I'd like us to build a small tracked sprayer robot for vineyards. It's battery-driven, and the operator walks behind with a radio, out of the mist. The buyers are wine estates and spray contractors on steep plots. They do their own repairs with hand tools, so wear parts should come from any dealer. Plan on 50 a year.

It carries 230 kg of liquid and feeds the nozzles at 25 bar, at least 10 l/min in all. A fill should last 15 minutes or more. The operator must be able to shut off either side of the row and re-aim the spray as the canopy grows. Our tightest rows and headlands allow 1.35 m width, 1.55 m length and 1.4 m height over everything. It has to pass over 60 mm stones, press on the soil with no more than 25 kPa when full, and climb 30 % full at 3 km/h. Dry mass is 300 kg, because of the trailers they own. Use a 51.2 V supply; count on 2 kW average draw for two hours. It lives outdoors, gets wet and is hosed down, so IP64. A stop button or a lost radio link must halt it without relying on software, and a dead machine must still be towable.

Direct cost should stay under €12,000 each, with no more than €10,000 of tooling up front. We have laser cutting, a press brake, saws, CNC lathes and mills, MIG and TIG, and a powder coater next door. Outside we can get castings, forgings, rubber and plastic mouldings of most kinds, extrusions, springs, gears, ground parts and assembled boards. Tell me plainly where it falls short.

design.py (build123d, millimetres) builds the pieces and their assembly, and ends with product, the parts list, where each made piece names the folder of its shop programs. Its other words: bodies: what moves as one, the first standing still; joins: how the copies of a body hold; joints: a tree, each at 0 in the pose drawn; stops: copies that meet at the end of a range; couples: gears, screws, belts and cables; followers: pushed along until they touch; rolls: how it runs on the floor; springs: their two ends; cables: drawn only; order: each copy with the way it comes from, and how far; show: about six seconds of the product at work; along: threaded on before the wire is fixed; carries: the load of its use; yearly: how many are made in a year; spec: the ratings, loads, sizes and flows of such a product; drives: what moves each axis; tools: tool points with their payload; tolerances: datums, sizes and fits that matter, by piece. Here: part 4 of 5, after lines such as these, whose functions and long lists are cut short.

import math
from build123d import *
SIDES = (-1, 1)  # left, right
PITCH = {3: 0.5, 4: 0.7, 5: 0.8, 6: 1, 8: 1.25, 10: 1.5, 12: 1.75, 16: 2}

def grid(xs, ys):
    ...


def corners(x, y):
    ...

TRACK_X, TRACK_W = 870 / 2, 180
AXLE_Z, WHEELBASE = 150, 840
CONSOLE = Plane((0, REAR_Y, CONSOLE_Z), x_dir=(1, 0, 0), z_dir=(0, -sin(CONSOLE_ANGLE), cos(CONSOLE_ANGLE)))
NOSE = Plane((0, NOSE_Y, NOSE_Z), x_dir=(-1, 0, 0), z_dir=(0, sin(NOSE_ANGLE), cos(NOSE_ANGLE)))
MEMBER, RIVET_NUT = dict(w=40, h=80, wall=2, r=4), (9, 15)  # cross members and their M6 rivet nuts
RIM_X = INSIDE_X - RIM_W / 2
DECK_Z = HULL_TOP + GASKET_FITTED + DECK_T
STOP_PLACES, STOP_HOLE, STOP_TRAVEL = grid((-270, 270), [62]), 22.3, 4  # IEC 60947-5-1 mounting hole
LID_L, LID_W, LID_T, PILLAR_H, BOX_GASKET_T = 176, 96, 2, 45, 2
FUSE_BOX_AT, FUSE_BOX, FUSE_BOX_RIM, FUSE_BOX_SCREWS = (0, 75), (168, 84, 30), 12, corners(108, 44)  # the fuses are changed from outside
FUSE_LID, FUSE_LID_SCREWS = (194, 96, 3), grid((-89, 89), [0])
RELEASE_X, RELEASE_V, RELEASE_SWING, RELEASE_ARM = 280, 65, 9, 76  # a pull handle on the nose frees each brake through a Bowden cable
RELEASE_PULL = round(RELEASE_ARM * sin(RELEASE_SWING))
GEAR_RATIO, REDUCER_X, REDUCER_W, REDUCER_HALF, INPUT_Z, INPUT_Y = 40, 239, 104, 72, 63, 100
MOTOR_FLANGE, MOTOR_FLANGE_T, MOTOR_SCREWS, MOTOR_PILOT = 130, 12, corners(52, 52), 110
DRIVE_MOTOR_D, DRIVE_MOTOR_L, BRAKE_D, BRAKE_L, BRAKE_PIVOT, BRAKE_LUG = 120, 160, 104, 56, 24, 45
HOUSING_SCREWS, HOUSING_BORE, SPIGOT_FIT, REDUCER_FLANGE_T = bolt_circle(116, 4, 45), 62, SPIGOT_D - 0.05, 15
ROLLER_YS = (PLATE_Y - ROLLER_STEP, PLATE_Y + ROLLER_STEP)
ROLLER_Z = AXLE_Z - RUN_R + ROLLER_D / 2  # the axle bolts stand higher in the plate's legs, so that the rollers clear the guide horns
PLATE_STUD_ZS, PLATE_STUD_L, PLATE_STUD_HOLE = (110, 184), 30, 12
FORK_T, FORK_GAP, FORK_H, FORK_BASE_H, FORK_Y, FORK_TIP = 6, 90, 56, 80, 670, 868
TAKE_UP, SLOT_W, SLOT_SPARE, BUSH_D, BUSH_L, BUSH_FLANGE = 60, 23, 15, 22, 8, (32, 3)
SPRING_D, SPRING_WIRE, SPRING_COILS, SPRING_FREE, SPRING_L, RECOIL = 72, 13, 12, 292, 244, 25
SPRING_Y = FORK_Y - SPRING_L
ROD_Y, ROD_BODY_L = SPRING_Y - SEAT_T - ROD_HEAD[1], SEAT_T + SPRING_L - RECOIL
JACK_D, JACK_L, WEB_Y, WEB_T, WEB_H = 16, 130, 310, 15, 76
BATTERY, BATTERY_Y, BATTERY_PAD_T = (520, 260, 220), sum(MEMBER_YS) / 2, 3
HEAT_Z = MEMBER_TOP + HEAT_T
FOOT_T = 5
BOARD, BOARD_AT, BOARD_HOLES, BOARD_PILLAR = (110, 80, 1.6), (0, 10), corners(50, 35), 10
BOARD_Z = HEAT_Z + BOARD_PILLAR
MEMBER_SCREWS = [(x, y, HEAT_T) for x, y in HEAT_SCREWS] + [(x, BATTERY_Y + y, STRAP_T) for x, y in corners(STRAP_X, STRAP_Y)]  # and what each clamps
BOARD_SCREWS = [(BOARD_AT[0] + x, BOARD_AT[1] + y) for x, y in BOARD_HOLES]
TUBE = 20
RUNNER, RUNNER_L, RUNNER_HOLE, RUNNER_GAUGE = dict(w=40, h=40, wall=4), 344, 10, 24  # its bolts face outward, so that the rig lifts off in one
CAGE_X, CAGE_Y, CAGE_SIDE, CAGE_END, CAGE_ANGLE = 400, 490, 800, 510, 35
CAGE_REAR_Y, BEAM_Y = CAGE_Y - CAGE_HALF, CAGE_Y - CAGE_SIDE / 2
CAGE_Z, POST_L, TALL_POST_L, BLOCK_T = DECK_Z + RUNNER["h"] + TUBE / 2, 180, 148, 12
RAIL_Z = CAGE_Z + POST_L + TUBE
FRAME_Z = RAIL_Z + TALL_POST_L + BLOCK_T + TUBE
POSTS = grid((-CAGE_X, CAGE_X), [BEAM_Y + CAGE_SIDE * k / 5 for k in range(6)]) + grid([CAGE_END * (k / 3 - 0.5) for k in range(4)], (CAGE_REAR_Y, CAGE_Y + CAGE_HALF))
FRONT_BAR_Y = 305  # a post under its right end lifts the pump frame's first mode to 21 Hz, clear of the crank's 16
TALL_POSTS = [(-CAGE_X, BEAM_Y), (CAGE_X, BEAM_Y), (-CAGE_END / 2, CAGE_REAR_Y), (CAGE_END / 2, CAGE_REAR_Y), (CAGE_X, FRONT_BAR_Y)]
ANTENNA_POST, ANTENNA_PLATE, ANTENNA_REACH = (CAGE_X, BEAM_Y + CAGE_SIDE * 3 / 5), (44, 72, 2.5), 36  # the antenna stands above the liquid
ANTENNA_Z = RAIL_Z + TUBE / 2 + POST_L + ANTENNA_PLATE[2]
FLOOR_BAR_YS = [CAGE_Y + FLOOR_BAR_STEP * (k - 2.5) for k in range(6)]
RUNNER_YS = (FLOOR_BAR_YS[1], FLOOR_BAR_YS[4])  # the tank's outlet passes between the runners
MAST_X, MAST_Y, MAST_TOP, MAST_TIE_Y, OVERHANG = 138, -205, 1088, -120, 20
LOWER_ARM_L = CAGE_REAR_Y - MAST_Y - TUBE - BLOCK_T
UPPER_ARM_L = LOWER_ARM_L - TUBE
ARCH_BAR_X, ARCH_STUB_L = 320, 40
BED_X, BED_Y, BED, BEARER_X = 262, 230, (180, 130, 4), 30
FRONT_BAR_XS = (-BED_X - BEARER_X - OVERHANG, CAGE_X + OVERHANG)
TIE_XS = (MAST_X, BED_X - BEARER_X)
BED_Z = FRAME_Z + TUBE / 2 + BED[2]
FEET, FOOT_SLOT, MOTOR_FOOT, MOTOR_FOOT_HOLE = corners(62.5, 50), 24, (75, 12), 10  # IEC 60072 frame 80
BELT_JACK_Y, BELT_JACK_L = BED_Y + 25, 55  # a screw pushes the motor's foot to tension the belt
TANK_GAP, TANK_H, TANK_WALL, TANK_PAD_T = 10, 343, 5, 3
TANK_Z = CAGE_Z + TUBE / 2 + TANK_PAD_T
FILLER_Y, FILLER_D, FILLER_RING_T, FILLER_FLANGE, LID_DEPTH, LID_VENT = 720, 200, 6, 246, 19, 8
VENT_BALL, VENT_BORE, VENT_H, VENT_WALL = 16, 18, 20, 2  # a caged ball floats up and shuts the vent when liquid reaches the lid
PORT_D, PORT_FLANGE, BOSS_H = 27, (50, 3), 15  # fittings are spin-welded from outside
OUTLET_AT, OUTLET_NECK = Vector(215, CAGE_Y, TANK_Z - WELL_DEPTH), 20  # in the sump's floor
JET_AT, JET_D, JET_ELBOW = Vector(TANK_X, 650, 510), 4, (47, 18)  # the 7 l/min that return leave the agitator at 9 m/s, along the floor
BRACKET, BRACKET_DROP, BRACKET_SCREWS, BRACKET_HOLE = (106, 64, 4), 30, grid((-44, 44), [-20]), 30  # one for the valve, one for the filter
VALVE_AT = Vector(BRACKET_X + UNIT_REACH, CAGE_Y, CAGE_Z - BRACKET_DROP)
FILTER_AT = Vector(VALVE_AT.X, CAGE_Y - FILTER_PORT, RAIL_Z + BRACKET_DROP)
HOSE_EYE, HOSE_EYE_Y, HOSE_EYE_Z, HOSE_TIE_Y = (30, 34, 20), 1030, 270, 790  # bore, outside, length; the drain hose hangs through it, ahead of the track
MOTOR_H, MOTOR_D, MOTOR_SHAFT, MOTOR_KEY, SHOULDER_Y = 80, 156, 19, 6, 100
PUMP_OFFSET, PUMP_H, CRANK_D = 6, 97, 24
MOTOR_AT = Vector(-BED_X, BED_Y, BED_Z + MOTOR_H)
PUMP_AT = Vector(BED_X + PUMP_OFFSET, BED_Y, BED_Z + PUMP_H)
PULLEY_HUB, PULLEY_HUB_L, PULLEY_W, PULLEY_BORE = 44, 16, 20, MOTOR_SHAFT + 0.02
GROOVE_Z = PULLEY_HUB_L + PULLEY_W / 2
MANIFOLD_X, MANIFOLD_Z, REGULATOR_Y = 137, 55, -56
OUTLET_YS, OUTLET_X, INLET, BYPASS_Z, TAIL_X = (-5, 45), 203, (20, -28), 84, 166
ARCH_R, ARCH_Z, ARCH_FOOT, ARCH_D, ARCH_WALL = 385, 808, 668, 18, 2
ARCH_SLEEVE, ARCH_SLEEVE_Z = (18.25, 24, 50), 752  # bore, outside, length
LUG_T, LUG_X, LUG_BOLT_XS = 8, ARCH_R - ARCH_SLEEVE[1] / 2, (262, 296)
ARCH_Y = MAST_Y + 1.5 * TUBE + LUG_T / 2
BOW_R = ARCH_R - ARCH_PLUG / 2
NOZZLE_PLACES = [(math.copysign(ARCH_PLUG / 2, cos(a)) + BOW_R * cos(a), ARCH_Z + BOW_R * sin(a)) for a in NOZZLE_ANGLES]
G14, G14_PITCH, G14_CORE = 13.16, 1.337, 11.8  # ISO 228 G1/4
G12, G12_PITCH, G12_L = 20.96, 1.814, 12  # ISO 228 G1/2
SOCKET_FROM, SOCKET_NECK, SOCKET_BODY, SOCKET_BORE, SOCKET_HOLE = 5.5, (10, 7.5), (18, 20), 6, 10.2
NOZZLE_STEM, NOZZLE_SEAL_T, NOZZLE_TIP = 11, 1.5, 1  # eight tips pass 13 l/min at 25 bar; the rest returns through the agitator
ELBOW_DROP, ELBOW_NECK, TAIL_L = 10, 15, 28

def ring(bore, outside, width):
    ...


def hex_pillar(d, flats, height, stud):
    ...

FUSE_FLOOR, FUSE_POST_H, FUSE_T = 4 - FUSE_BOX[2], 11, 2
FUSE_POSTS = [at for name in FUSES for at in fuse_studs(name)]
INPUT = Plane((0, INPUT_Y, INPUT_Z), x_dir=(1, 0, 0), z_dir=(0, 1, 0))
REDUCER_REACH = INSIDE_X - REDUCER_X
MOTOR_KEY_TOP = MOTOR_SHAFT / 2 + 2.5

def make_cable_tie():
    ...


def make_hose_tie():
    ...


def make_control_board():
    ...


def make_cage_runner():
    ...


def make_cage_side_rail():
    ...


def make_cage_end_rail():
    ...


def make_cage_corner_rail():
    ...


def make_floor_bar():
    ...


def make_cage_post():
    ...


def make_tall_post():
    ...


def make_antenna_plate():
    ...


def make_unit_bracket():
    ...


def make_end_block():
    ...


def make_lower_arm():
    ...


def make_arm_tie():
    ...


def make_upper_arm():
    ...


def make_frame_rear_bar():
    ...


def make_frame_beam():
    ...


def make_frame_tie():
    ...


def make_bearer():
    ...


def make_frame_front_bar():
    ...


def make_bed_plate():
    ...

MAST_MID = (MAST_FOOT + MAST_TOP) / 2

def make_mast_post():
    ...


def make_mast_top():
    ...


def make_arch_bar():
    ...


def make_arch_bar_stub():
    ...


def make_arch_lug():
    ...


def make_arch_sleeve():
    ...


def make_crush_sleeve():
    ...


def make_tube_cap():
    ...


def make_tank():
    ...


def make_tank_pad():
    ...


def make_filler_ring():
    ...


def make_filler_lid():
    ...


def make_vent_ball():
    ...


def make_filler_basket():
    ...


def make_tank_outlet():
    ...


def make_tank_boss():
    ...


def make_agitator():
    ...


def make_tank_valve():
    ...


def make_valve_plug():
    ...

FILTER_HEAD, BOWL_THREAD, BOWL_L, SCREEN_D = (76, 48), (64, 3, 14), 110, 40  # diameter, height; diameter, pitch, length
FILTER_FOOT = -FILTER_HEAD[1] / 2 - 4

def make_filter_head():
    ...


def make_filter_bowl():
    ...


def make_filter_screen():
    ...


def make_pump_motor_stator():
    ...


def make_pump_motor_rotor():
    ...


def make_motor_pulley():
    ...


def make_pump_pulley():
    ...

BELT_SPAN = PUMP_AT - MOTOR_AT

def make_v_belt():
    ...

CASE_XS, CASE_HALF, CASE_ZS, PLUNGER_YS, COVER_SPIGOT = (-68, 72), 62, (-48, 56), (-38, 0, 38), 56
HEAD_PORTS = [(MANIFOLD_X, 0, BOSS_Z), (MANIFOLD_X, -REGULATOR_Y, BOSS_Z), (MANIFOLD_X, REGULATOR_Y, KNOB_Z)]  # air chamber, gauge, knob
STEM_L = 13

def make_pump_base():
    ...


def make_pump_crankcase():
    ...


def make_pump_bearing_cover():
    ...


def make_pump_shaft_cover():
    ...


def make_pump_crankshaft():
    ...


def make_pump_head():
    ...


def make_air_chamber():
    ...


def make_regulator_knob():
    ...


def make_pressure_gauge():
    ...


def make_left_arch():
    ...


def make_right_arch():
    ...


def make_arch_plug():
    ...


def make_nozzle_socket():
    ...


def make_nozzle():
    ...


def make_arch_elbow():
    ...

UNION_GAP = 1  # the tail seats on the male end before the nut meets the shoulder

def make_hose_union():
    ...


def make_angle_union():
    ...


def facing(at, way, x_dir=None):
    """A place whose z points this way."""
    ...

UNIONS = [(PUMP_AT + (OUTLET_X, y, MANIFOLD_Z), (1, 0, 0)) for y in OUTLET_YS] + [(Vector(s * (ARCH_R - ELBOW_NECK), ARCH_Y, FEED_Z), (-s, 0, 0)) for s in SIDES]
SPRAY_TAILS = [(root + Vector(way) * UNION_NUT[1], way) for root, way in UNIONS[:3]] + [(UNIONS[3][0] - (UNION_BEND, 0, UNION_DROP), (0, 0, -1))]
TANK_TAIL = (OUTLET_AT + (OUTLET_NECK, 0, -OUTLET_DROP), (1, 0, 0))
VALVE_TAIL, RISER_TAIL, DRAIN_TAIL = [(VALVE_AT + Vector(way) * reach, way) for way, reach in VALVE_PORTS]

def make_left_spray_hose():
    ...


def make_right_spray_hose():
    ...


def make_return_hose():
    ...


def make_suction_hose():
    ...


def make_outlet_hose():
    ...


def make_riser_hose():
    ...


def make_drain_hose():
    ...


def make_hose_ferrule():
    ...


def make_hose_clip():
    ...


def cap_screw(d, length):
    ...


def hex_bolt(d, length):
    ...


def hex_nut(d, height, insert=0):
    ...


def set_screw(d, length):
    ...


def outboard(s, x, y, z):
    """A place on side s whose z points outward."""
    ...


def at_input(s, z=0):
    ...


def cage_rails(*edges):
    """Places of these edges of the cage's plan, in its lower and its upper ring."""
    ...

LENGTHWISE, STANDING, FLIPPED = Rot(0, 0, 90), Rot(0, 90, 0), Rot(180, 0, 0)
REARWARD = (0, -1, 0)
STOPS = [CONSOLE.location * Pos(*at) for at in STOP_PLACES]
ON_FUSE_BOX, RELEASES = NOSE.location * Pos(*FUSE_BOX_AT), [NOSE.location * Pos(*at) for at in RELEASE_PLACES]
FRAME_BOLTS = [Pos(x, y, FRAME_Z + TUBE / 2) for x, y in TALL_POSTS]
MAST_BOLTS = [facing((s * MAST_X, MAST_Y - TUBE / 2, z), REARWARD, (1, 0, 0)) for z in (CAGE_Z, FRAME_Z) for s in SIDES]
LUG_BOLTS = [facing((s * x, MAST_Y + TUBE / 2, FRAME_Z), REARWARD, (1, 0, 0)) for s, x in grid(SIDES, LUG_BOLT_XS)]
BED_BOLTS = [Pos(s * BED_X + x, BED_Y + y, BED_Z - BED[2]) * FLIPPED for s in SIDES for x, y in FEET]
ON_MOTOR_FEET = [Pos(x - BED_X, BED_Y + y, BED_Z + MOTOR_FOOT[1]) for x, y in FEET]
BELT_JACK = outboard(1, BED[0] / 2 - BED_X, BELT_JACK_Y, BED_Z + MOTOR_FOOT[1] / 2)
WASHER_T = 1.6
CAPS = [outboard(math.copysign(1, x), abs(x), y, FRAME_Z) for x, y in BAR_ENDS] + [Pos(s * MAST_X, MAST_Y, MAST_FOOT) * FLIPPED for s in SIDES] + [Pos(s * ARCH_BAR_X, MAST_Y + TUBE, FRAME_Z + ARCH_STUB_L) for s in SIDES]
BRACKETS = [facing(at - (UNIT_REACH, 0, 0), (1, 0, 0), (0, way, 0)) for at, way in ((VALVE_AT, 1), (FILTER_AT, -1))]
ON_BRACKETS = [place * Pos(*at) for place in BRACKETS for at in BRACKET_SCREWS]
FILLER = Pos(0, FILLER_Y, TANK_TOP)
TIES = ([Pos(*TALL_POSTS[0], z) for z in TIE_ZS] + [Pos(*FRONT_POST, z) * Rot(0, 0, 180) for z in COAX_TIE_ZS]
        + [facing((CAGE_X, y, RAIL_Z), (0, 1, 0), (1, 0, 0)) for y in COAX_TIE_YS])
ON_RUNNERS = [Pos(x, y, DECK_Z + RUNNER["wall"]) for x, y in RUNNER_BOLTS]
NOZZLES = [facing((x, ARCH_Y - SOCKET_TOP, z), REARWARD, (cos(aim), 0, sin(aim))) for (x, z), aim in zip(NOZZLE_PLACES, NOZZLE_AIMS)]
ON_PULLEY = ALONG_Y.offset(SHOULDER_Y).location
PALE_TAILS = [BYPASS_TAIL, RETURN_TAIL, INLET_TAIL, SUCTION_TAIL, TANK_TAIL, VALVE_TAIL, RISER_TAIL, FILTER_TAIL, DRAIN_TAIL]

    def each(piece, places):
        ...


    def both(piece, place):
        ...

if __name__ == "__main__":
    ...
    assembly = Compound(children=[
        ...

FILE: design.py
        *each(hex_pillar(3, 5.5, BOARD_PILLAR, 5), [Pos(x, y, HEAT_Z) for x, y in BOARD_SCREWS]),  # Board pillar
        Pos(*BOARD_AT, BOARD_Z) * make_control_board(),  # Control board-1
        *each(cap_screw(3, 6), [Pos(x, y, BOARD_Z + BOARD[2]) for x, y in BOARD_SCREWS]),  # Board screw

        *each(make_cage_runner(), [Pos(s * (RIM_X - RUNNER_GAUGE), y, DECK_Z) * Rot(0, 0, -90 * s) for s, y in grid(SIDES, RUNNER_YS)]),  # Cage runner
        *each(hex_bolt(8, 20), [place * Pos(0, 0, WASHER_T) for place in ON_RUNNERS]),  # Runner bolt, thread lock
        *each(make_floor_bar(), [Pos(0, y, CAGE_Z) for y in FLOOR_BAR_YS]),  # Floor bar
        *each(make_cage_side_rail(), cage_rails(6, 2)),  # Cage side rail
        *each(make_cage_end_rail(), cage_rails(0, 4)),  # Cage end rail
        *each(make_cage_corner_rail(), cage_rails(7, 5, 1, 3)),  # Cage corner rail
        *each(make_cage_post(), [Pos(x, y, (CAGE_Z + RAIL_Z) / 2) * STANDING for x, y in POSTS] + [Pos(*ANTENNA_POST, RAIL_Z + (TUBE + POST_L) / 2) * STANDING]),  # Cage post
        Pos(*ANTENNA_POST, ANTENNA_Z) * make_antenna_plate(),  # Antenna plate-1
        *each(make_unit_bracket(), BRACKETS),  # Unit bracket
        *each(make_tall_post(), [Pos(x, y, RAIL_Z + (TUBE + TALL_POST_L) / 2) * STANDING for x, y in TALL_POSTS]),  # Tall post
        *each(make_cable_tie(), TIES),  # Cable tie
        facing((CAGE_X, HOSE_TIE_Y, CAGE_Z), (0, 1, 0), (-1, 0, 0)) * make_hose_tie(),  # Hose tie-1
        *both(make_lower_arm(), lambda s: Pos(s * MAST_X, CAGE_REAR_Y - (TUBE + LOWER_ARM_L) / 2, CAGE_Z) * LENGTHWISE),  # Lower arm
        Pos(0, MAST_TIE_Y, CAGE_Z) * make_arm_tie(),  # Arm tie-1
        *each(make_end_block(), [place * Pos(0, 0, -TUBE - BLOCK_T) for place in FRAME_BOLTS] + [place * Pos(0, 0, -tubes * TUBE - BLOCK_T) for place, tubes in zip(MAST_BOLTS, (1, 1, 2, 2))] + [BELT_JACK]),  # End block
        Pos(0, CAGE_REAR_Y, FRAME_Z) * make_frame_rear_bar(),  # Frame rear bar-1
        Pos(0, BEAM_Y, FRAME_Z) * make_frame_beam(),  # Frame beam-1
        Pos(sum(FRONT_BAR_XS) / 2, FRONT_BAR_Y, FRAME_Z) * make_frame_front_bar(),  # Frame front bar-1
        *each(make_frame_tie(), [Pos(s * x, (CAGE_REAR_Y + BEAM_Y) / 2, FRAME_Z) * LENGTHWISE for s, x in grid(SIDES, TIE_XS)]),  # Frame tie
        *each(make_bearer(), [Pos(s * BED_X + u * BEARER_X, (BEAM_Y + FRONT_BAR_Y) / 2, FRAME_Z) * LENGTHWISE for s, u in grid(SIDES, SIDES)]),  # Bearer
        *both(make_upper_arm(), lambda s: Pos(s * MAST_X, CAGE_REAR_Y - (TUBE + UPPER_ARM_L) / 2, FRAME_Z) * LENGTHWISE),  # Upper arm
        *both(make_bed_plate(), lambda s: Pos(s * BED_X, BED_Y, BED_Z)),  # Bed plate
        *both(make_mast_post(), lambda s: facing((s * MAST_X, MAST_Y, MAST_MID), (0, -s, 0), (0, 0, 1))),  # Mast post
        facing((0, MAST_Y, MAST_TOP), (0, 1, 0), (1, 0, 0)) * make_mast_top(),  # Mast top-1
        facing((0, MAST_Y + TUBE, FRAME_Z), REARWARD, (1, 0, 0)) * make_arch_bar(),  # Arch bar-1
        *both(make_arch_bar_stub(), lambda s: facing((s * ARCH_BAR_X, MAST_Y + TUBE, FRAME_Z + ARCH_STUB_L / 2), (0, -s, 0), (0, 0, 1))),  # Arch bar stub
        *each(make_crush_sleeve(), [place * Pos(0, 0, -TUBE) for place in FRAME_BOLTS + MAST_BOLTS + LUG_BOLTS] + [place * Pos(0, 0, -2 * TUBE) for place in MAST_BOLTS[2:]]),  # Crush sleeve
        *each(make_tube_cap(), CAPS),  # Tube cap
        *each(ring(8.4, 16, WASHER_T), ON_RUNNERS + BED_BOLTS + ON_MOTOR_FEET + LUG_BOLTS + MAST_BOLTS + FRAME_BOLTS),  # Washer
        *each(hex_bolt(8, 35), [place * Pos(0, 0, WASHER_T) for place in FRAME_BOLTS + MAST_BOLTS[:2]]),  # Frame bolt, thread lock
        *each(hex_bolt(8, 55), [place * Pos(0, 0, WASHER_T) for place in MAST_BOLTS[2:]]),  # Mast bolt, thread lock
        *each(hex_bolt(8, 30), [place * Pos(0, 0, WASHER_T) for place in BED_BOLTS[:4]]),  # Motor bolt
        *each(hex_nut(8, 6.8, 2.4), [place * Pos(0, 0, WASHER_T) for place in ON_MOTOR_FEET]),  # Motor nut
        *each(hex_bolt(8, 16), [place * Pos(0, 0, WASHER_T) for place in BED_BOLTS[4:]]),  # Bed bolt, thread lock
        BELT_JACK * Pos(0, 0, MOTOR_FOOT[0] - BED[0] / 2 + BELT_JACK_L) * hex_bolt(8, BELT_JACK_L),  # Belt jack screw-1
        BELT_JACK * Pos(0, 0, BLOCK_T) * hex_nut(8, 4),  # Belt jack nut-1

        *each(make_tank_pad(), [Pos(0, y, CAGE_Z + TUBE / 2) for y in FLOOR_BAR_YS]),  # Tank pad
        Pos(0, CAGE_Y, TANK_Z) * make_tank(),  # Tank-1
        FILLER * make_filler_ring(),  # Filler ring-1
        FILLER * Pos(0, 0, -16) * make_filler_basket(),  # Filler basket-1
        FILLER * Pos(0, 0, FILLER_RING_T) * make_filler_lid(),  # Filler lid-1
        FILLER * Pos(0, 0, FILLER_RING_T - LID_DEPTH - VENT_H) * make_vent_ball(),  # Vent ball-1
        Pos(OUTLET_AT) * make_tank_outlet(),  # Tank outlet-1
        facing(JET_AT, (1, 0, 0), (0, 0, 1)) * make_tank_boss(),  # Tank boss-1

        facing(JET_AT + (BOSS_H, 0, 0), (1, 0, 0), (0, 0, 1)) * make_agitator(),  # Agitator-1
        Pos(VALVE_AT) * make_tank_valve(),  # Tank valve-1
        Pos(VALVE_AT) * make_valve_plug(),  # Valve plug-1
        Pos(FILTER_AT) * make_filter_head(),  # Filter head-1
        Pos(FILTER_AT) * Pos(0, 0, FILTER_FOOT) * make_filter_bowl(),  # Filter bowl-1
        Pos(FILTER_AT) * Pos(0, 0, FILTER_FOOT - BOWL_L + 6) * make_filter_screen(),  # Filter screen-1
        *each(cap_screw(5, 20), [place * Pos(0, 0, FOOT_T) for place in ON_BRACKETS]),  # Bracket screw
        *each(hex_nut(5, 4.7, 1.5), [place * Pos(0, 0, -BRACKET[2]) * FLIPPED for place in ON_BRACKETS]),  # Bracket nut

        Pos(MOTOR_AT) * make_pump_motor_stator(),  # Pump motor stator-1
        Pos(MOTOR_AT) * make_pump_motor_rotor(),  # Pump motor rotor-1
        Pos(MOTOR_AT) * ON_PULLEY * make_motor_pulley(),  # Motor pulley-1
        Pos(MOTOR_AT) * ON_PULLEY * Pos(MOTOR_KEY_TOP, 0, PULLEY_HUB_L / 2) * STANDING * Pos(0, 0, 8) * set_screw(6, 8),  # Pulley screw, thread lock-1
        facing(MOTOR_AT + (0, SHOULDER_Y + GROOVE_Z, 0), (0, 1, 0), BELT_SPAN) * make_v_belt(),  # V-belt-1
        Pos(PUMP_AT) * make_pump_base(),  # Pump base-1
        Pos(PUMP_AT) * make_pump_crankcase(),  # Pump crankcase-1
        facing(PUMP_AT - (0, CASE_HALF, 0), REARWARD, (1, 0, 0)) * make_pump_bearing_cover(),  # Pump bearing cover-1
        facing(PUMP_AT + (0, CASE_HALF, 0), (0, 1, 0), (1, 0, 0)) * make_pump_shaft_cover(),  # Pump shaft cover-1
        Pos(PUMP_AT) * make_pump_crankshaft(),  # Pump crankshaft-1
        Pos(PUMP_AT) * ON_PULLEY * make_pump_pulley(),  # Pump pulley-1
        Pos(PUMP_AT) * make_pump_head(),  # Pump head-1
        Pos(PUMP_AT) * Pos(*HEAD_PORTS[0]) * make_air_chamber(),  # Air chamber-1
        Pos(PUMP_AT) * Pos(*HEAD_PORTS[1]) * make_pressure_gauge(),  # Pressure gauge-1
        Pos(PUMP_AT) * Pos(*HEAD_PORTS[2]) * make_regulator_knob(),  # Regulator knob-1

        Pos(0, ARCH_Y, ARCH_Z) * make_left_arch(),  # Left arch-1
        Pos(0, ARCH_Y, ARCH_Z) * make_right_arch(),  # Right arch-1
        outboard(1, 0, ARCH_Y, ARCH_Z + BOW_R) * make_arch_plug(),  # Arch plug-1
        *each(make_nozzle_socket(), [facing((x, ARCH_Y, z), REARWARD, (1, 0, 0)) for x, z in NOZZLE_PLACES]),  # Nozzle socket
        *each(ring(13.2, SOCKET_BODY[0], NOZZLE_SEAL_T), NOZZLES),  # Nozzle seal
        *each(make_nozzle(), [place * Pos(0, 0, NOZZLE_SEAL_T) for place in NOZZLES]),  # Nozzle
        *both(make_arch_elbow(), lambda s: Pos(s * ARCH_R, ARCH_Y, ARCH_FOOT) * Rot(0, 0, 90 + 90 * s)),  # Arch elbow
        *both(make_arch_sleeve(), lambda s: Pos(s * ARCH_R, ARCH_Y, ARCH_SLEEVE_Z)),  # Arch sleeve
        *both(make_arch_lug(), lambda s: Pos(s * LUG_X, ARCH_Y, FRAME_Z) * Rot(0, 0, 90 - 90 * s)),  # Arch lug
        *each(hex_bolt(8, 30), [place * Pos(0, 0, WASHER_T) for place in LUG_BOLTS]),  # Lug bolt, thread lock
        Pos() * make_left_spray_hose(),  # Left spray hose-1
        Pos() * make_right_spray_hose(),  # Right spray hose-1
        Pos() * make_return_hose(),  # Return hose-1
        Pos() * make_suction_hose(),  # Suction hose-1
        facing(*TANK_TAIL) * make_outlet_hose(),  # Outlet hose-1
        facing(*RISER_TAIL) * make_riser_hose(),  # Riser hose-1
        Pos() * make_drain_hose(),  # Drain hose-1
        *each(make_hose_union(), [facing(root, way) for root, way in UNIONS[:3]]),  # Hose union
        facing(*UNIONS[3], (0, 0, -1)) * make_angle_union(),  # Angle union-1
        *each(make_hose_ferrule(), [facing(root, way) for root, way in SPRAY_TAILS]),  # Hose ferrule
        *each(make_hose_clip(), [facing(root, way, (1, 0, 0) if way[0] == 0 else REARWARD) * Pos(0, 0, 10) for root, way in PALE_TAILS]),  # Hose clip
    ])


# ---- The product

UP, DOWN, FORWARD = (0, 0, 1), (0, 0, -1), (0, 1, 0)
HANDS = (("left", 1, -1), ("right", 2, 1))  # name, number, side
STEEL, BLACK = "mild steel S235", "#1b1c1e paint"


def copies(piece, *numbers):
    return [f"{piece}-{n}" for n in numbers]


def upto(piece, count):
    return copies(piece, *range(1, count + 1))


def batch(piece, k, count):
    """The k-th lot of so many copies."""
    return copies(piece, *range((k - 1) * count + 1, k * count + 1))


def made(material, finish, *names):
    return {name: {"folder": name.lower().replace(" ", "_"), "material": material, "finish": finish} for name in names}


def bought(what, finish=None, material=None, grams=None, threads=(), **more):
    given = dict(bought=what, finish=finish, material=material, grams=grams, threads=list(threads), **more)
    return {key: value for key, value in given.items() if value}


def standard(finish, sizes):
    return {name: bought(size, finish) for size, names in sizes.items() for name in names}


def thread(male, d, pitch, start, end):
    return {"male": male, "d": d, "pitch": pitch, "from": list(start), "to": list(end)}


def tapped(d, places, z0, z1):
    return [thread(False, d, PITCH[d], (x, y, z0), (x, y, z1)) for x, y in places]


def axial(male, d, pitch, z0, z1):
    return [thread(male, d, pitch, (0, 0, z0), (0, 0, z1))]


REDUCER = "right-angle hypoid reducer 40:1, hollow shaft 28, 200 N m"
DRIVE_MOTOR = "brushless motor 48 V 1.5 kW 3000 rpm with Hall sensor encoder and spring-applied brake 8 N m with hand release, coil 12 V 18 W"
PUMP_MOTOR = "permanent-magnet DC motor 48 V 1.5 kW 3000 rpm, suppressed, IP65, frame 80 B3, with plug"
PUMP = "three-plunger sprayer pump 20 l/min 40 bar with pulley, regulator, relief valve, gauge and cocks"
STOP_SWITCH = "emergency stop switch 22 mm, twist release"
RELEASE = "twist-to-lock pull handle with Bowden cable, sealed, M12 x 1.5"
VALVE = "three-way ball valve with foot and hose tails 19, FKM seals"
FILTER = "suction filter, 50 mesh, with foot, screw-off bowl and hose tails 19, FKM seals"
TANK_LID = "screw lid 214 with gasket and anti-spill ball vent"  # the gasket is part of the lid
BEARING_6207, BEARING_6204 = "ball bearing 6207-2RS C3 35 x 72 x 17", "ball bearing 6204-2RS C3 20 x 47 x 14"
YELLOW_HOSE, CLEAR_HOSE = "#e3a73c plastic", "#d9d5d2 plastic"

PIECES = {
    **made(STEEL, BLACK, "Belly plate", "Hull side", "Sump", "Sump cheek", "Rear plate", "Nose plate", "Rear cross member", "Middle cross member", "Front cross member", "Battery stop", "Hull rib", "Side rim", "End rim",
           "Towing eye", "Bumper", "Hose eye", "Frame web", "Track skid", "Outrigger", "Outrigger pad", "Idler wheel", "Fork leg", "Fork base", "Battery strap",
           "Cage runner", "Floor bar", "Cage side rail", "Cage end rail", "Cage corner rail", "Cage post", "Tall post", "Antenna plate", "Unit bracket", "Lower arm", "Arm tie", "End block",
           "Frame rear bar", "Frame beam", "Frame front bar", "Frame tie", "Bearer", "Upper arm", "Bed plate", "Mast post", "Mast top", "Arch bar", "Arch bar stub", "Crush sleeve"),
    **made("structural steel S355", BLACK, "Inner rail", "Outer rail", "Guide plate"),
    **made("aluminium 5052-H32", "#686d72 paint", "Deck"),
    **made(STEEL, "white paint", "Roller plate"),
    **made(STEEL, "zinc steel", "End washer", "Spring seat", "Gasket spacer"),
    **made("wear steel 450 HB", "white paint", "Sprocket"),
    **made("steel C45", "zinc steel", "Shaft housing", "Sprocket hub", "Idler hub", "Roller", "Roller axle", "Idler axle", "Tension rod", "Motor pulley"),
    **made("alloy steel 42CrMo4", "blackened steel", "Drive shaft"),
    **made("spring steel", BLACK, "Recoil spring"),
    **made("phosphor bronze", "bronze", "Slide bush"),
    **made("stainless steel 304", "stainless steel", "Switch box", "Switch box lid", "Axle spacer", "Left arch", "Right arch", "Arch plug", "Arch sleeve", "Arch lug", "Nozzle socket"),
    **made("aluminium 5052-H32", "aluminium", "Light housing", "Heat plate"),
    **made("acrylic", "#e8162c plastic", "Light lens"),
    **made("rubber EPDM", "black rubber", "Switch box gasket", "Battery pad", "Tank pad"),
    **made("foam", "black rubber", "Deck gasket", "Strap pad"),  # closed-cell EPDM
    **made("HDPE", "#ecedea plastic", "Tank"),
    **made("FR4", "green plastic", "Control board"),
    "Track": bought("rubber track 180 x 60 x 41 with steel cores", "#2c2b29 rubber", "rubber NR", 19000),
    "Reducer housing": bought(REDUCER, "#3d5a80 paint", "aluminium A380", 3200, [thread(False, 8, PITCH[8], INPUT.from_local_coords((x, y, 0)), INPUT.from_local_coords((x, y, -14))) for x, y in MOTOR_SCREWS]),
    "Reducer flange": bought(REDUCER, "#3d5a80 paint", "aluminium A380", 500, tapped(10, HOUSING_SCREWS, REDUCER_REACH, REDUCER_REACH - REDUCER_FLANGE_T)),
    "Reducer output": bought(REDUCER, "steel", "steel", 2200),
    "Reducer input": bought(REDUCER, "steel", "steel", 800),
    "Drive stator": bought(DRIVE_MOTOR, "black paint", "aluminium", 4600),
    "Drive rotor": bought(DRIVE_MOTOR, "steel", "steel", 2200),
    "Drive brake": bought(DRIVE_MOTOR, "zinc steel", "steel", 1240),
    "Brake lever": bought(DRIVE_MOTOR, "zinc steel", "steel", 60),
    "Drive bearing inner ring": bought(BEARING_6207, "steel", "bearing steel 100Cr6", 135),
    "Drive bearing outer ring": bought(BEARING_6207, "steel", "bearing steel 100Cr6", 155),
    "Wheel bearing inner ring": bought(BEARING_6204, "steel", "bearing steel 100Cr6", 33),
    "Wheel bearing outer ring": bought(BEARING_6204, "steel", "bearing steel 100Cr6", 74),
    "Wheel seal": bought("double-lip shaft seal 28 x 47 x 7, packed with grease", "black rubber", "rubber NBR", 11),
    "Circlip": bought("circlip DIN 472 72 x 2.5", "blackened steel", "spring steel", 18, flexible=True),
    "Shaft seal": bought("double-lip shaft seal 55 x 72 x 8", "black rubber", "rubber NBR", 22),
    "Reducer key": bought("parallel key DIN 6885 A 8 x 7 x 70", "steel", "steel C45"),
    "Hub key": bought("parallel key DIN 6885 A 10 x 8 x 45", "steel", "steel C45"),
    "Plate stud": bought("weld stud ISO 13918 M10 x 30", "stainless steel", "stainless steel 304", 16, axial(True, 10, PITCH[10], PLATE_STUD_L, 2)),
    "Rivet nut": bought("rivet nut M6, small head, knurled", "zinc steel", "steel", 4, axial(False, 6, PITCH[6], -RIVET_NUT[1] / 3, -RIVET_NUT[1])),
    "Lens sealant": bought("bead of polyurethane glazing adhesive for acrylic, on primer", "black rubber", "TPU", 7),
    "Cable saddle": bought("self-adhesive cable saddle with tie", "black plastic", "PA6", 2),
    "Cable tie": bought("cable tie 4.8, UV-proof", "black plastic", "PA6", 1, flexible=True),
    "Hose tie": bought("cable tie 4.8, UV-proof", "black plastic", "PA6", 1, flexible=True),
    "LED strip": bought("sealed LED strip, red, 12 V 5 W", "red plastic", "silicone", 30),
    "Stop collar": bought("emergency stop guard collar 86", "#d9cf3a plastic", "PA6", 30),
    "Stop barrel": bought(STOP_SWITCH, "black plastic", "PA6", 20, axial(True, 22, 1, 0, -20)),
    "Stop button": bought(STOP_SWITCH, "#e0303c plastic", "PA6", 15),
    "Stop contact": bought("contact block with ring nut, normally closed, 10 A", "black plastic", "PA6", 40, axial(False, 22, 1, 0, -18)),
    "Power switch": bought("sealed power switch with battery gauge, 48 V", "#c4c7c9 plastic", "PC", 30),
    "Box pillar": bought("hexagon pillar M4 x 45, male and female", "stainless steel", "stainless steel 303", 13, axial(True, 4, PITCH[4], 0, -10) + axial(False, 4, PITCH[4], PILLAR_H, PILLAR_H - 9)),
    "Board pillar": bought("hexagon pillar M3 x 10, male and female", "nickel", "brass", 2, axial(True, 3, PITCH[3], 0, -5) + axial(False, 3, PITCH[3], BOARD_PILLAR, BOARD_PILLAR - 6.75)),
    "Cable gland": bought("GLAND M12", "black plastic"),
    "Gland nut": bought("gland lock nut M12 x 1.5", "nickel", "brass", 2, axial(False, 12, 1.5, 0, 3)),
    "Isolator": bought("battery isolator switch 48 V 200 A, with flange seal", "red plastic", "PA6-GF30", 220),
    "Charge socket": bought("charge socket 58 V 30 A, with cap and flange seal", "black plastic", "PA6-GF30", 120),
    "Antenna": bought("stub antenna 2.4 GHz, panel mounted", "black plastic", "ASA", 50, axial(True, 12, 1.5, 0, -12)),
    "Breather": bought("membrane breather vent M12 x 1.5", "black plastic", "PA6", 4, axial(True, 12, 1.5, 0, -10)),
    "Battery": bought("lithium iron phosphate battery 51.2 V 100 Ah with protection board and thermistors", "#2d4f7c paint", "steel", 43000),
    "Drive controller": bought("brushless motor controller 48 V 100 A, CAN", "aluminium", "aluminium", 1100),
    "Pump controller": bought("DC motor controller 48 V 60 A, CAN", "aluminium", "aluminium", 1000),
    "Contactor": bought("sealed contactor 48 V 200 A with precharge, coil 12 V 6 W", "black plastic", "PA6-GF30", 450),
    "Fuse block": bought("fuse block, one feed and three fuses 60 A 80 V", "black plastic", "PA6-GF30", 160),
    "Busbar": bought("insulated busbar 200 A, four studs", "black plastic", "PA6-GF30", 160),
    "Converter": bought("DC converter 48 V to 12 V 10 A, short-circuit proof, with enable input", "aluminium", "aluminium", 300),
    "Receiver": bought("radio receiver 2.4 GHz, 12 V 1 W, SBUS, with antenna socket", "black plastic", "ABS", 90),
    "Fan": bought("fan 120 x 25, 12 V 6 W, on a foot", "black plastic", "PBT-GF30", 200),
    "Fuse box": bought("sealed three-way panel fuse box IP67, 200 A 80 V", "black plastic", "PA6-GF30", 330,
                       tapped(5, FUSE_LID_SCREWS, FUSE_BOX_RIM, 1) + [thread(True, 6, PITCH[6], (x, y, FUSE_FLOOR), (x, y, FUSE_FLOOR + FUSE_POST_H)) for x, y in FUSE_POSTS]),
    "Fuse lid": bought("lid of the fuse box, with its gasket", "black plastic", "PA6-GF30", 70),
    "Main fuse": bought("bolt-down fuse 150 A 80 V", "copper", "copper", 30),
    "Converter fuse": bought("bolt-down fuse 5 A 80 V", "copper", "copper", 10),
    "Charge fuse": bought("bolt-down fuse 40 A 80 V", "copper", "copper", 10),
    "Release barrel": bought(RELEASE, "stainless steel", "stainless steel 303", 40, axial(True, 12, 1.5, 0, -20)),
    "Release handle": bought(RELEASE, "red plastic", "PA6-GF30", 30),
    "Tube cap": bought("ribbed tube insert 20 x 20", "black plastic", "LDPE", 2),
    "Filler ring": bought("weld-on tank lid ring 246", "#e2e3e0 plastic", "HDPE", 190, axial(False, FILLER_D - 14, 6, FILLER_RING_T, -16)),
    "Filler lid": bought(TANK_LID, "#e2e3e0 plastic", "PP", 190, axial(True, FILLER_D - 14, 6, 0, -LID_DEPTH)),
    "Vent ball": bought(TANK_LID, "#e2e3e0 plastic", "PP", 2),
    "Filler basket": bought("basket strainer 168 x 150", "#e2e3e0 plastic", "PP", 160),
    "Tank outlet": bought("spin-weld tank outlet elbow with hose tail 19", "black plastic", "HDPE", 25),
    "Tank boss": bought("spin-weld tank boss G1/2", "#e2e3e0 plastic", "HDPE", 14, axial(False, G12, G12_PITCH, BOSS_H, -TANK_WALL)),
    "Agitator": bought("jet agitator G1/2, orifice 4, with face seal and swivel hose tail 19", "black plastic", "PP", 35, axial(True, G12, G12_PITCH, 0, -BOSS_H)),
    "Tank valve": bought(VALVE, "black plastic", "PP-GF30", 170),
    "Valve plug": bought(VALVE, "black plastic", "PP-GF30", 60),
    "Filter head": bought(FILTER, "black plastic", "PP-GF30", 260, axial(False, *BOWL_THREAD[:2], FILTER_FOOT, FILTER_FOOT + BOWL_THREAD[2] + 2)),
    "Filter bowl": bought(FILTER, "black plastic", "PP", 150, axial(True, *BOWL_THREAD[:2], 0, BOWL_THREAD[2])),
    "Filter screen": bought(FILTER, "#2a6fb0 plastic", "PP", 20),
    "Pump motor stator": bought(PUMP_MOTOR, "#2f3742 paint", "aluminium", 7500),
    "Pump motor rotor": bought(PUMP_MOTOR, "steel", "steel", 3500),
    "V-belt": bought("cogged V-belt AX 57", "black rubber", "rubber CR", 160),
    "Pump base": bought(PUMP, "#2a2629 paint", "cast iron", 1100, tapped(8, [(x - PUMP_OFFSET, y) for x, y in FEET], -PUMP_H, 12 - PUMP_H)),
    "Pump crankcase": bought(PUMP, "#b5323c paint", "aluminium A380", 2000),
    "Pump bearing cover": bought(PUMP, "#3a3538 paint", "aluminium A380", 150),
    "Pump shaft cover": bought(PUMP, "#3a3538 paint", "aluminium A380", 140),
    "Pump crankshaft": bought(PUMP, "steel", "steel", 1200),
    "Pump pulley": bought(PUMP, "#b5424a paint", "cast iron", 1300),
    "Pump head": bought(PUMP, "#6f6a62 paint", "brass", 2900, [thread(False, G14, G14_PITCH, (x, y, z), (x, y, z - STEM_L - 3)) for x, y, z in HEAD_PORTS]
                        + [thread(True, G12, G12_PITCH, (OUTLET_X, y, MANIFOLD_Z), (OUTLET_X + G12_L, y, MANIFOLD_Z)) for y in OUTLET_YS]),
    "Air chamber": bought(PUMP, "stainless steel", "stainless steel 304", 300, axial(True, G14, G14_PITCH, 0, -STEM_L)),
    "Pressure gauge": bought(PUMP, "brass", "brass", 120, axial(True, G14, G14_PITCH, 0, -STEM_L)),
    "Regulator knob": bought(PUMP, "#d8303a plastic", "PP", 25, axial(True, G14, G14_PITCH, 0, -STEM_L)),
    "Nozzle": bought("twin-head swivel nozzle G1/4, cone tips 1.0", "brass", "brass", 170, axial(True, G14, G14_PITCH, 0, -NOZZLE_STEM)),
    "Nozzle seal": bought("sealing washer G1/4, 13.2 x 18 x 1.5", "white plastic", "PA6", 0.2),
    "Arch elbow": bought("socket-weld elbow 18 x G1/2 male", "stainless steel", "stainless steel 316", 80, [thread(True, G12, G12_PITCH, (ELBOW_NECK, 0, -ELBOW_DROP), (ELBOW_NECK + G12_L, 0, -ELBOW_DROP))]),
    "Hose union": bought("swivel nut G1/2 with hose tail 10", "brass", "brass", 40, axial(False, G12, G12_PITCH, UNION_GAP, G12_L)),
    "Angle union": bought("swivel nut G1/2 with 90 degree hose tail 10", "brass", "brass", 80, axial(False, G12, G12_PITCH, UNION_GAP, G12_L)),
    "Left spray hose": bought("braided spray hose 10 x 17, 60 bar, 1.61 m", YELLOW_HOSE, "TPU", 330),
    "Right spray hose": bought("braided spray hose 10 x 17, 60 bar, 0.89 m", YELLOW_HOSE, "TPU", 190),
    "Return hose": bought("braided hose 19 x 25, 10 bar, 0.95 m", CLEAR_HOSE, "TPU", 245),
    "Suction hose": bought("spiral suction hose 19 x 25, 0.56 m", CLEAR_HOSE, "TPU", 150),
    "Outlet hose": bought("spiral suction hose 19 x 25, 0.16 m", CLEAR_HOSE, "TPU", 45),
    "Riser hose": bought("spiral suction hose 19 x 25, 0.21 m", CLEAR_HOSE, "TPU", 55),
    "Drain hose": bought("braided hose 19 x 25, 0.73 m", "black rubber", "TPU", 190),
    "Hose ferrule": bought("crimp ferrule 17", "brass", "brass", 13),
    "Hose clip": bought("worm-drive hose clip 16-27", "stainless steel", "stainless steel 304", 14),
    **standard("stainless steel", {
        "ISO7380 M8x16": ["Deck screw, thread lock"], "ISO7380 M4x8": ["Lid screw, thread lock"], "ISO4762 M5x12": ["Unit screw, nylon patch", "Fuse lid screw"], "ISO4762 M5x16": ["Panel screw"], "ISO4762 M5x20": ["Bracket screw"],
        "ISO4026 M6x8": ["Pulley screw, thread lock"], "ISO4026 M10x10": ["Sump plug, thread lock"], "ISO4032 M6": ["Fuse nut"], "ISO10511 M4": ["Pillar nut"], "ISO7040 M5": ["Light nut", "Panel nut", "Bracket nut"]}),
    **standard("zinc steel", {
        "ISO4762 M3x6": ["Board screw"], "ISO4762 M6x20": ["Member screw, thread lock"], "ISO4762 M8x25": ["Motor screw, thread lock"], "ISO4762 M10x30": ["Housing screw, thread lock"],
        "ISO4762 M12x16": ["Outrigger screw, thread lock"], "ISO4017 M8x16": ["Bed bolt, thread lock"], "ISO4017 M8x20": ["Runner bolt, thread lock"],
        "ISO4017 M8x30": ["Idler bolt, thread lock", "Lug bolt, thread lock", "Motor bolt"], "ISO4017 M8x35": ["Frame bolt, thread lock"], "ISO4017 M8x55": ["Mast bolt, thread lock", "Belt jack screw"],
        "ISO4017 M10x30": ["Sprocket bolt, thread lock"], "ISO4017 M12x30": ["End bolt, thread lock", "Axle bolt, thread lock", "Rod bolt, thread lock"], "ISO4017 M16x130": ["Jack screw"],
        "ISO7089 M8": ["Washer"], "STUD M5x12": ["Light stud"], "ISO7040 M8": ["Motor nut"], "ISO7040 M10": ["Plate nut"], "ISO4035 M8": ["Belt jack nut"], "ISO4032 M16": ["Tension lock nut"]}),
}


def joined(how, one, others):
    return [[one, other, how] for other in others]


def paired(how, ones, others):
    return [[one, other, how] for one, other in zip(ones, others)]


def rail_under(x, y, ring):
    """The side or end rail of the cage's lower (0) or upper (1) ring at this post."""
    return f"Cage side rail-{2 * ring + 1 + (x > 0)}" if abs(x) == CAGE_X else f"Cage end rail-{2 * ring + 1 + (y > CAGE_Y)}"


SPRAY_HOSES, HOSE_UNIONS = ["Left spray hose-1", "Right spray hose-1"], upto("Hose union", 3) + ["Angle union-1"]
PALE_HOSES = [f"{name} hose-1" for name in ("Return", "Suction", "Outlet", "Riser") for _ in range(2)] + ["Drain hose-1"]  # on each of the pale tails

# All welds are MIG, except the arch's, which are TIG, and the tank's, which are spun. The crush sleeves' welds lie in a chamfer and are dressed flush
# Shaft housings, the sprockets' end washers, outrigger pads and switch box are bedded on flange sealant, and thread lock seals the hull's tapped holes
JOINS = [
    *joined("weld", "Belly plate-1", ["Rear plate-1", "Nose plate-1", "Rear cross member-1", "Middle cross member-1", "Front cross member-1", *upto("Battery stop", 2), *upto("Sump", 2), *upto("Sump cheek", 2)]),
    ["Rear plate-1", "End rim-1", "weld"], ["Nose plate-1", "End rim-2", "weld"],
    *[join for eye in upto("Towing eye", 2) for join in joined("weld", eye, ["Nose plate-1", "Belly plate-1", "Bumper-1"])], ["Hose eye-1", "Hull side-2", "weld"],
    *joined("press", "Rear plate-1", upto("Light stud", 4)),
    *joined("glue", "Lens sealant-1", ["Light lens-1", "Rear plate-1"]), ["LED strip-1", "Light housing-1", "glue"],  # the strip is self-adhesive
    *paired("crimp", upto("Rivet nut", len(MEMBER_SCREWS)), [f"{'Rear' if y < 0 else 'Middle' if y < BATTERY_Y else 'Front'} cross member-1" for _, y, _ in MEMBER_SCREWS]),
    *paired("glue", upto("Cable saddle", 6), copies("Side rim", 1, 1, 2, 2) + ["End rim-1"] * 2),
    *paired("tie", upto("Cable tie", len(TIES)), [tube for tube in ("Tall post-1", f"Cage post-{len(POSTS)}", "Cage side rail-4") for _ in range(2)]), *joined("tie", "Hose tie-1", ["Cage side rail-2", "Drain hose-1"]),
    ["Power switch-1", "Switch box lid-1", "snap"], ["Switch box gasket-1", "Switch box lid-1", "glue"],
    *paired("glue", upto("Battery pad", 2), ["Belly plate-1"] * 2), *paired("glue", upto("Strap pad", 2), upto("Battery strap", 2)),
    *paired("glue", upto("Tank pad", 6), upto("Floor bar", 6)),
    *joined("rests", "Tank-1", upto("Tank pad", 6)), ["Filler basket-1", "Filler ring-1", "rests"], *joined("weld", "Tank-1", ["Filler ring-1", "Tank outlet-1", "Tank boss-1"]),
    *[join for piece in ("Wheel bearing outer ring", "Wheel seal") for join in paired("press", upto(piece, 12), [name for name in upto("Roller", 4) + upto("Idler hub", 2) for _ in SIDES])],
    *[join for k, (x, y) in enumerate(POSTS, 1) for join in joined("weld", f"Cage post-{k}", [rail_under(x, y, ring) for ring in (0, 1)])],
    *[join for ring in (0, 1) for k, (x, y) in enumerate(corners(1, 1), 1) for join in joined("weld", f"Cage corner rail-{4 * ring + k}", [rail_under(x * CAGE_X, 0, ring), rail_under(0, CAGE_Y + y, ring)])],
    *joined("weld", f"Cage post-{len(POSTS) + 1}", ["Cage side rail-4", "Antenna plate-1"]), *paired("weld", upto("Unit bracket", 2), copies("Cage side rail", 2, 4)),
    *[join for k in range(6) for join in joined("weld", f"Floor bar-{k + 1}", upto("Cage side rail", 2) + copies("Cage runner", 1 + k // 3, 3 + k // 3))],
    *paired("weld", upto("Tall post", 5), [rail_under(x, y, 1) for x, y in TALL_POSTS]),
    *paired("weld", upto("End block", 10), upto("Tall post", 5) + upto("Lower arm", 2) + upto("Upper arm", 2) + ["Bed plate-1"]),
    *paired("press", upto("Tube cap", 10), [f"Frame {bar}-1" for bar in ("rear bar", "beam", "front bar") for _ in SIDES] + upto("Mast post", 2) + upto("Arch bar stub", 2)),
    *joined("press", "Pump crankcase-1", ["Pump bearing cover-1", "Pump shaft cover-1"]),
    *paired("weld", upto("Crush sleeve", 15), ["Frame beam-1"] * 2 + ["Frame rear bar-1"] * 2 + ["Frame front bar-1"] + upto("Mast post", 2) * 2 + ["Arch bar-1"] * 6),
    *[join for hand, k, _ in HANDS for join in joined("weld", f"{hand.title()} arch-1", batch("Nozzle socket", k, 4) + ["Arch plug-1", f"Arch sleeve-{k}", f"Arch elbow-{k}"])],
    *paired("weld", upto("Arch sleeve", 2), upto("Arch lug", 2)),
    *paired("crimp", upto("Hose ferrule", 4), SPRAY_HOSES * 2), *paired("crimp", HOSE_UNIONS, SPRAY_HOSES * 2),
    *paired("clamp", upto("Hose clip", len(PALE_TAILS)), PALE_HOSES),
    *paired("press", PALE_HOSES, [f"{name}-1" for name in ("Pump head", "Agitator", "Pump head", "Filter head", "Tank outlet", "Tank valve", "Tank valve", "Filter head", "Tank valve")]),
]
BODIES, JOINTS, COUPLES, FOLLOWERS, STOPS_MET, SPRINGS, DRIVES = {"hull": ["Belly plate-1"]}, [], [], [], [], [], []


def hinge(name, on, at, axis, **more):
    return {"name": name, "type": "hinge", "on": on, "moves": name, "at": list(at), "axis": list(axis), **more}


def slide(name, on, at, axis, travel, **more):
    return {**hinge(name, on, at, axis, range=travel, **more), "type": "slide"}


for hand, k, s in HANDS:
    JOINS += [
        *joined("weld", f"Hull side-{k}", ["Belly plate-1", "Rear plate-1", "Nose plate-1", "Middle cross member-1", "Front cross member-1", f"Sump-{k}", f"Side rim-{k}", *upto("End rim", 2)]),
        *[join for rib in batch("Hull rib", k, 2) for join in joined("weld", rib, [f"Hull side-{k}", f"Sump-{k}", f"Side rim-{k}"])],
        [f"Sump-{k}", f"Sump cheek-{k}", "weld"], *joined("weld", f"Side rim-{k}", upto("End rim", 2)),
        *joined("weld", f"Inner rail-{k}", [f"Frame web-{k}", *batch("Guide plate", k, 2), *batch("Outrigger", k, 2)]),
        *joined("weld", f"Outer rail-{k}", [f"Frame web-{k}", *batch("Guide plate", k, 2), *batch("Plate stud", k, 4)]), [f"Track skid-{k}", f"Frame web-{k}", "weld"],
        *paired("weld", batch("Outrigger", k, 2), batch("Outrigger pad", k, 2)), *joined("weld", f"Fork base-{k}", batch("Fork leg", k, 2)),
        *joined("press", f"Drive shaft-{k}", batch("Drive bearing inner ring", k, 2) + [f"Reducer key-{k}", f"Hub key-{k}"]),
        [f"Shaft seal-{k}", f"Shaft housing-{k}", "press"], [f"Circlip-{k}", f"Shaft housing-{k}", "snap"],
        *joined("weld", f"Lower arm-{k}", ["Cage end rail-1", "Arm tie-1"]), [f"Upper arm-{k}", "Frame rear bar-1", "weld"],
        *[join for tie in batch("Frame tie", k, 2) for join in joined("weld", tie, ["Frame rear bar-1", "Frame beam-1"])],
        *[join for bearer in batch("Bearer", k, 2) for join in joined("weld", bearer, ["Frame beam-1", "Frame front bar-1", f"Bed plate-{k}"])],
        *joined("weld", f"Mast post-{k}", ["Mast top-1", "Arch bar-1"]), ["Arch bar-1", f"Arch bar stub-{k}", "weld"],
    ]
    BODIES[f"{hand} sprocket"] = [f"{piece}-{k}" for piece in ("Drive shaft", "Reducer output", "Reducer key", "Hub key", "Sprocket hub", "Sprocket", "End washer", "End bolt, thread lock")] + batch("Sprocket bolt, thread lock", k, 6) + batch("Drive bearing inner ring", k, 2)
    BODIES[f"{hand} rotor"] = [f"Drive rotor-{k}", f"Reducer input-{k}"]
    BODIES[f"{hand} jack screw"] = [f"Jack screw-{k}"]
    BODIES[f"{hand} tensioner"] = [f"{piece}-{k}" for piece in ("Tension rod", "Spring seat", "Recoil spring", "Rod bolt, thread lock")] + [f"End washer-{2 + k}"]
    BODIES[f"{hand} fork"] = ([f"Fork base-{k}", f"Idler axle-{k}"] + batch("Fork leg", k, 2) + batch("Slide bush", k, 2)
                              + batch("Axle bolt, thread lock", 4 + k, 2) + batch("Axle spacer", 4 + k, 2) + batch("Wheel bearing inner ring", 4 + k, 2))
    BODIES[f"{hand} idler"] = [f"Idler hub-{k}", f"Idler wheel-{k}"] + batch("Idler bolt, thread lock", k, 4) + batch("Wheel bearing outer ring", 4 + k, 2) + batch("Wheel seal", 4 + k, 2)
    for part in ("Stop button", "Release handle", "Brake lever"):
        BODIES[f"{hand} {part.lower()}"] = [f"{part}-{k}"]
    JOINTS += [
        hinge(f"{hand} sprocket", "hull", (s * TRACK_X, 0, AXLE_Z), (-1, 0, 0)),
        hinge(f"{hand} rotor", "hull", at_input(s).position, FORWARD),
        {**hinge(f"{hand} jack screw", "hull", (s * TRACK_X, WEB_Y, AXLE_Z), FORWARD), "type": "screw", "pitch": PITCH[JACK_D], "range": [-360 * TAKE_UP / PITCH[JACK_D], 0], "holds_by": [f"Jack screw-{k}", f"Tension lock nut-{k}"]},
        slide(f"{hand} tensioner", "hull", (s * TRACK_X, ROD_Y, AXLE_Z), FORWARD, [-TAKE_UP, 0]),
        slide(f"{hand} fork", f"{hand} tensioner", (s * TRACK_X, FORK_Y, AXLE_Z), FORWARD, [-RECOIL, 0]),
        hinge(f"{hand} idler", f"{hand} fork", (s * TRACK_X, WHEELBASE, AXLE_Z), (-1, 0, 0)),
        # The switch's own spring holds the button out, and its twist-release latch holds it in
        slide(f"{hand} stop button", "hull", STOPS[k - 1].position, CONSOLE.z_dir, [-STOP_TRAVEL, 0], holds_by=[f"Stop button-{k}", f"Stop barrel-{k}"]),
        # The brake's own springs draw lever and handle home; a quarter turn locks the handle out
        slide(f"{hand} release handle", "hull", RELEASES[k - 1].position, NOSE.z_dir, [0, RELEASE_PULL], holds_by=[f"Release handle-{k}", f"Release barrel-{k}"]),
        hinge(f"{hand} brake lever", "hull", at_input(s, DRIVE_MOTOR_L + BRAKE_PIVOT).position, (-1, 0, 0), range=[0, RELEASE_SWING]),
    ]
    COUPLES += [
        {"follows": f"{hand} rotor", "drive": f"{hand} sprocket", "ratio": GEAR_RATIO, "between": [f"Reducer input-{k}", f"Reducer output-{k}"], "unit": True},
        {"follows": f"{hand} idler", "drive": f"{hand} sprocket", "between": [f"Idler wheel-{k}", f"Sprocket-{k}"], "belt": f"Track-{k}"},
        {"follows": f"{hand} brake lever", "drive": f"{hand} release handle", "ratio": RELEASE_SWING / RELEASE_PULL, "cable": True},
    ]
    FOLLOWERS += [{"joint": f"{hand} tensioner", "between": [f"Tension rod-{k}", f"Jack screw-{k}"], "toward": -1}]  # the track pulls it back
    for n, where, y in zip((2 * k - 1, 2 * k), ("rear", "front"), ROLLER_YS):
        BODIES[f"{hand} {where} roller"] = [f"Roller-{n}"] + batch("Wheel bearing outer ring", n, 2) + batch("Wheel seal", n, 2)
        JOINTS += [hinge(f"{hand} {where} roller", "hull", (s * TRACK_X, y, ROLLER_Z), (-1, 0, 0))]
        # The track doesn't wrap a roller: the roller runs on its inner face
        COUPLES += [{"follows": f"{hand} {where} roller", "drive": f"{hand} sprocket", "between": [f"Roller-{n}", f"Sprocket-{k}"], "belt": f"Track-{k}"}]
    STOPS_MET += [{"joint": f"{hand} fork", "at": at, "between": [f"Fork base-{k}", stop]} for at, stop in ((0, f"End washer-{2 + k}"), (-RECOIL, f"Tension rod-{k}"))]
    SPRINGS += [{"copy": f"Recoil spring-{k}", "from": [f"{hand} tensioner", [s * TRACK_X, SPRING_Y, AXLE_Z]], "to": [f"{hand} fork", [s * TRACK_X, FORK_Y, AXLE_Z]]}]
    DRIVES += [{"joint": f"{hand} sprocket", "by": [f"Drive stator-{k}", f"Drive rotor-{k}"], "rated": 160, "peak": 300, "speed": 450, "brake": True}]

BODIES["pump motor"] = ["Pump motor rotor-1", "Motor pulley-1", "Pulley screw, thread lock-1"]
BODIES["pump crank"] = ["Pump crankshaft-1", "Pump pulley-1"]
BODIES["tank valve"] = ["Valve plug-1"]  # shut, spray, drain
JOINTS += [hinge("pump motor", "hull", MOTOR_AT, FORWARD), hinge("pump crank", "hull", PUMP_AT, FORWARD), hinge("tank valve", "hull", VALVE_AT, (-1, 0, 0), range=[-90, 90], holds_by=["Valve plug-1", "Tank valve-1"])]
COUPLES += [{"follows": "pump crank", "drive": "pump motor", "between": ["Pump pulley-1", "Motor pulley-1"], "belt": "V-belt-1"}]
DRIVES += [{"joint": "pump motor", "by": ["Pump motor stator-1", "Pump motor rotor-1"], "rated": 4.8, "peak": 9, "speed": 18000, "brake": False}]


# ---- Order of assembly

def put(names, way=None, travel=40, **more):
    step = {"put": [names] if isinstance(names, str) else names, **more}
    return {**step, "from": list(way), "travel": travel} if way else step


def inside(names, way, travel):
    """Lowered into the open hull, then brought to its place from this way."""
    return put(names, path=[Vector(way) * travel, [0, 0, 300]])


def from_each_side(names, travel=40):
    return [put(name, (s, 0, 0), travel) for name, s in zip(names, SIDES)]


def group(name, *parts):
    return {"group": name, "steps": list(parts)}


def unit(what):
    return [f"{name}-1" for name, piece in PIECES.items() if piece.get("bought") == what]


def clips(hose_copy):
    return put([f"Hose clip-{n}" for n, name in enumerate(PALE_HOSES, 1) if name == hose_copy], along=hose_copy)


def bearing(kind, n):
    return [f"{kind} bearing inner ring-{n}", f"{kind} bearing outer ring-{n}"]


def wheel_steps(n, axle, s):
    """Wheel n takes its outer bearing up to the shoulder, its axle, its inner bearing up to the axle's collar, and then seals and spacers."""
    inward, outward = (-s, 0, 0), (s, 0, 0)
    return [put(bearing("Wheel", 2 * n), outward), put(axle, inward, 120), put(bearing("Wheel", 2 * n - 1), inward),
            *[put(f"{piece}-{2 * n - near}", way) for piece in ("Wheel seal", "Axle spacer") for near, way in ((1, inward), (0, outward))]]
